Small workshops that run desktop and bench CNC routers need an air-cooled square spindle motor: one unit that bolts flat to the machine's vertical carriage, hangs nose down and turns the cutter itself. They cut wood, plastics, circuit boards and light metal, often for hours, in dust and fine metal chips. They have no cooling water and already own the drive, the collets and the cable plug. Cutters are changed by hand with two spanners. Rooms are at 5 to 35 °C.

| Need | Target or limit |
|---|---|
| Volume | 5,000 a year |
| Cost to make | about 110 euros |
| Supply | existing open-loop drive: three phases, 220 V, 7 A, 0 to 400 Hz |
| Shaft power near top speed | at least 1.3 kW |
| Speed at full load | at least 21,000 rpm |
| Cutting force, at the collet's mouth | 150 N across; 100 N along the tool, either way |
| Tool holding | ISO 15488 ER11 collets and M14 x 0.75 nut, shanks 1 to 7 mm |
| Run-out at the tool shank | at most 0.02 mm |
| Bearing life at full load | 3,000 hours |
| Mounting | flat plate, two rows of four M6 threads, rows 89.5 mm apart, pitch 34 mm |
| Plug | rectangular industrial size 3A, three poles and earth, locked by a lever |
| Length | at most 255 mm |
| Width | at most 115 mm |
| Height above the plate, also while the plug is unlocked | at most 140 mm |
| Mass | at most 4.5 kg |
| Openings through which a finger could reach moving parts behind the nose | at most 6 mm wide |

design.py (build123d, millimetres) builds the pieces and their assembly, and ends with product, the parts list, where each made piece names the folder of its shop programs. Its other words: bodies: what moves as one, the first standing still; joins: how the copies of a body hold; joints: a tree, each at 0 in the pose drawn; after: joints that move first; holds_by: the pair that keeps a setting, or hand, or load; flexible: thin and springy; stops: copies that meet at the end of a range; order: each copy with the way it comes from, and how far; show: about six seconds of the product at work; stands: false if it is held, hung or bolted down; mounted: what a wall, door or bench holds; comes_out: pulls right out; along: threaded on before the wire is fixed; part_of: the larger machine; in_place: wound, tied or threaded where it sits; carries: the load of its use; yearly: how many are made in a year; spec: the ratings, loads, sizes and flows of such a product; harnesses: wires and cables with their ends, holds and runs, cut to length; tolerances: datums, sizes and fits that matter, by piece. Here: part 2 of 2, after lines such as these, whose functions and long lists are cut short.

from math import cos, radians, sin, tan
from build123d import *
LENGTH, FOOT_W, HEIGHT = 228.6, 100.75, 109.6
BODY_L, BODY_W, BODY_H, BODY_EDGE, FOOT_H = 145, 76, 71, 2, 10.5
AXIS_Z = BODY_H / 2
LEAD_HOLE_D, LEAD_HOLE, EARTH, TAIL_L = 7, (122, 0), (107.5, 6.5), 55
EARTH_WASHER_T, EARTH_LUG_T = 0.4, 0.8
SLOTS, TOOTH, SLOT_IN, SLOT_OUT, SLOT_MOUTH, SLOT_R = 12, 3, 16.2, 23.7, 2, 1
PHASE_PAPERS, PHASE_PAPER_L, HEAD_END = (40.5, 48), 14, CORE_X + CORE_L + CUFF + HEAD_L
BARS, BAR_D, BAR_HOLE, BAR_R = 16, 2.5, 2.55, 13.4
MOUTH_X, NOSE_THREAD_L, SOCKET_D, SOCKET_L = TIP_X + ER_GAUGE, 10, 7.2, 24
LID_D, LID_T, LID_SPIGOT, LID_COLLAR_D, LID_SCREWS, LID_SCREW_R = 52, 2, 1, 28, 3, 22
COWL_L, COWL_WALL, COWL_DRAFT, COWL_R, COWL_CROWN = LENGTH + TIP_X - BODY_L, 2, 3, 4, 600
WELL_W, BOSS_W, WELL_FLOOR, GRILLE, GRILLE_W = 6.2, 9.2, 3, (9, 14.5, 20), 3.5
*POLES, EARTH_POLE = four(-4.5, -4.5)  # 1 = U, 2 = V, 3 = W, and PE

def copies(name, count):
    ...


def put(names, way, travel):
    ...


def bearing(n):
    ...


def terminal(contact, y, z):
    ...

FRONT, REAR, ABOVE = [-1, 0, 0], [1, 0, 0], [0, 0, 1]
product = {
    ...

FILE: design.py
    "order": [
        {"put": ["Housing-1"]},
        # Wedges and phase papers go in together with the coils, before the heads are pressed to size
        {"group": "stator", "steps": [{"put": ["Stator core-1"]}, put(copies("Slot liner", SLOTS), REAR, 90),
                                      put(copies("Slot wedge", SLOTS), REAR, 90), {"put": ["Winding-1"], "in_place": "wound"},
                                      *[put([f"Inner phase paper-{n}", f"Outer phase paper-{n}"], way, 20) for n, way in ((1, FRONT), (2, REAR))],
                                      {"put": copies("Head tape", 2), "in_place": "wound"}]},
        put("@stator", REAR, 145), put("Grommet-1", ABOVE, 15),
        {"group": "cage", "steps": [{"put": ["Rotor core-1"]}, put(copies("Rotor bar", BARS), REAR, 90),
                                    put("End ring-1", FRONT, 10), put("End ring-2", REAR, 10)]},
        # This unit is ground from its journals and balanced at its two rings before the bearings go on
        {"group": "balanced rotor", "steps": [{"put": ["Shaft-1"]}, put("Balance ring-1", REAR, 160), put("@cage", REAR, 155), put("Balance ring-2", REAR, 65)]},
        {"group": "nose", "steps": [{"put": ["Front housing-1"]}, put(bearing(2), FRONT, 25), put(bearing(1), FRONT, 15), put("Front cap-1", FRONT, 15)]},
        {"group": "spindle", "steps": [{"put": ["@balanced rotor"]}, put("@nose", FRONT, 65), put("Locknut-1", FRONT, 40)]},
        put("@spindle", FRONT, 170), put(copies("Front screw", 4), FRONT, 40),
        put("Rear seat-1", REAR, 50), put(copies("Seat screw", 4), REAR, 20),
        put("Preload spring-1", REAR, 45), put("Thrust washer-1", REAR, 45),
        put(bearing(3), REAR, 40), put(bearing(4), REAR, 30),
        put("Rear cap-1", REAR, 20), put(copies("Cap screw", LID_SCREWS), REAR, 20), put("Fan-1", REAR, 20), put("Rear nut-1", REAR, 15),
        put("Cowl-1", REAR, 30), put(copies("Cowl screw", 4), REAR, 35),
        put("Earth washer-1", ABOVE, 15), put("Earth screw-1", ABOVE, 15), put("Base gasket-1", ABOVE, 15),
        put(["Connector base-1", "Latch-1", "Plug seal-1"], ABOVE, 30), put(copies("Base screw", 2), ABOVE, 35),
        put(["Connector insert-1", *copies("Contact", 3), "Earth contact-1"], REAR, 45), put("Earth washer-2", ABOVE, 15), put("Insert screw-1", ABOVE, 15),
        put("Warning sign-1", ABOVE, 15),
        {"group": "chuck", "steps": [{"put": ["Collet nut-1"]}, {"put": ["Collet-1"], "path": [[0.35, 0.2, 0], [15, 0, 0]]}]},
        put("@chuck", FRONT, 20),
    ],
    "harnesses": [
        {"name": "Motor leads", "after": "Grommet-1",  # soldered and laced to the coils before varnishing, and only led out here
         "ends": {"coils": {"on": "Winding-1", "by": "solder", "at": [HEAD_END, -22, AXIS_Z - 6], "out": [1, 0, 2], "row": [0, 1, 0], "pitch": 2.5},
                  **{net: terminal(f"Contact-{i + 1}", *POLES[i]) for i, net in enumerate("uvw")}},
         "holds": {"lacing": {"by": "tape", "on": "Head tape-2", "at": [HEAD_END + 2.1, -19.5, AXIS_Z + 14], "along": [0, 3, 4]},
                   "grip": {"by": "Grommet-1", "at": [*LEAD_HOLE, BODY_H - 1.5], "along": ABOVE}},
         # The tails reach out of the connector's mouth for wiring, and then lie in loops behind the insert
         "runs": [["coils", 21, "lacing", 31, [125, -8, AXIS_Z + 23], "grip"],
                  ["grip", TAIL_L, [116, 1, 78], [108, 0, 82], [109, -3, 92], [116, -6, 90], "u"],
                  ["grip", TAIL_L, [116, 3, 78], [108, 4, 82], [109, 6, 92], [116, 7, 90], "v"],
                  ["grip", TAIL_L, [117, -4, 78], [108, -7, 81], [107, -5, 91], [113, 2, 93], "w"]],
         "wires": [[net.upper(), f"coils.{i + 1}", f"{net}.1", f"0.75 mm2 PTFE {colour}", 7]
                   for i, (net, colour) in enumerate(zip("uvw", ("brown", "black", "grey")))]},
        {"name": "Earth lead", "after": "Earth screw-1",
         "ends": {"lug": {"on": "Earth screw-1", "by": "ring M3", "at": [*EARTH, BODY_H + EARTH_WASHER_T], "out": [0, -1, 0], "row": ABOVE},
                  "pe": terminal("Earth contact-1", *EARTH_POLE)},
         "runs": [["lug", 64, [107, -8, 80], [106, -2, 88], [108, 8, 91], [116, 8, 94], [116, -2, 93], "pe"]],
         "wires": [["PE", "lug.1", "pe.1", "0.75 mm2 PTFE green-yellow"]]},
    ],
    "show": [{"move": {"unclamp": 1440}, "seconds": 1}, {"move": {"unclamp": 0}, "seconds": 1},
             {"move": {"latch": 70}, "seconds": 0.6}, {"move": {"latch": 0}, "seconds": 0.6},
             {"move": {"spindle": 2160}, "seconds": 3, "steady": True}],
    "part_of": "CNC router", "stands": False, "mounted": ["Housing-1"],
    "carries": [{"on": ["Collet-1"], "newtons": 150, "way": [0, 1, 0]}],
    "spec": {
        "size": [LENGTH, FOOT_W, HEIGHT], "grams": 3830, "volts": 220, "watts": 1500,
        "loads": [{"joint": "spindle", "newton_metres": 0.6}, {"on": "Shaft-1", "newtons": 150, "way": [0, 1, 0], "at": [MOUTH_X, 0, AXIS_Z]},
                  {"on": "Shaft-1", "newtons": 100, "way": REAR, "at": [MOUTH_X, 0, AXIS_Z]},
                  {"on": "Shaft-1", "newtons": 100, "way": FRONT, "at": [MOUTH_X, 0, AXIS_Z]}],
        "flows": [{"of": "air", "bar": 0.005, "in": [BODY_L + COWL_L - COWL_WALL, GRILLE[1], AXIS_Z], "out": [2, -29, AXIS_Z + 27], "bore": 3}],
        "mates": [["Shaft-1", "ER11 chuck"], ["Collet-1", "ER11 collet"], ["Collet nut-1", "ER11 nut"],
                  ["Housing-1", "foot with eight bolts at 89.5 x 34"], ["Connector insert-1", "industrial plug size 3A"]],
    },
}
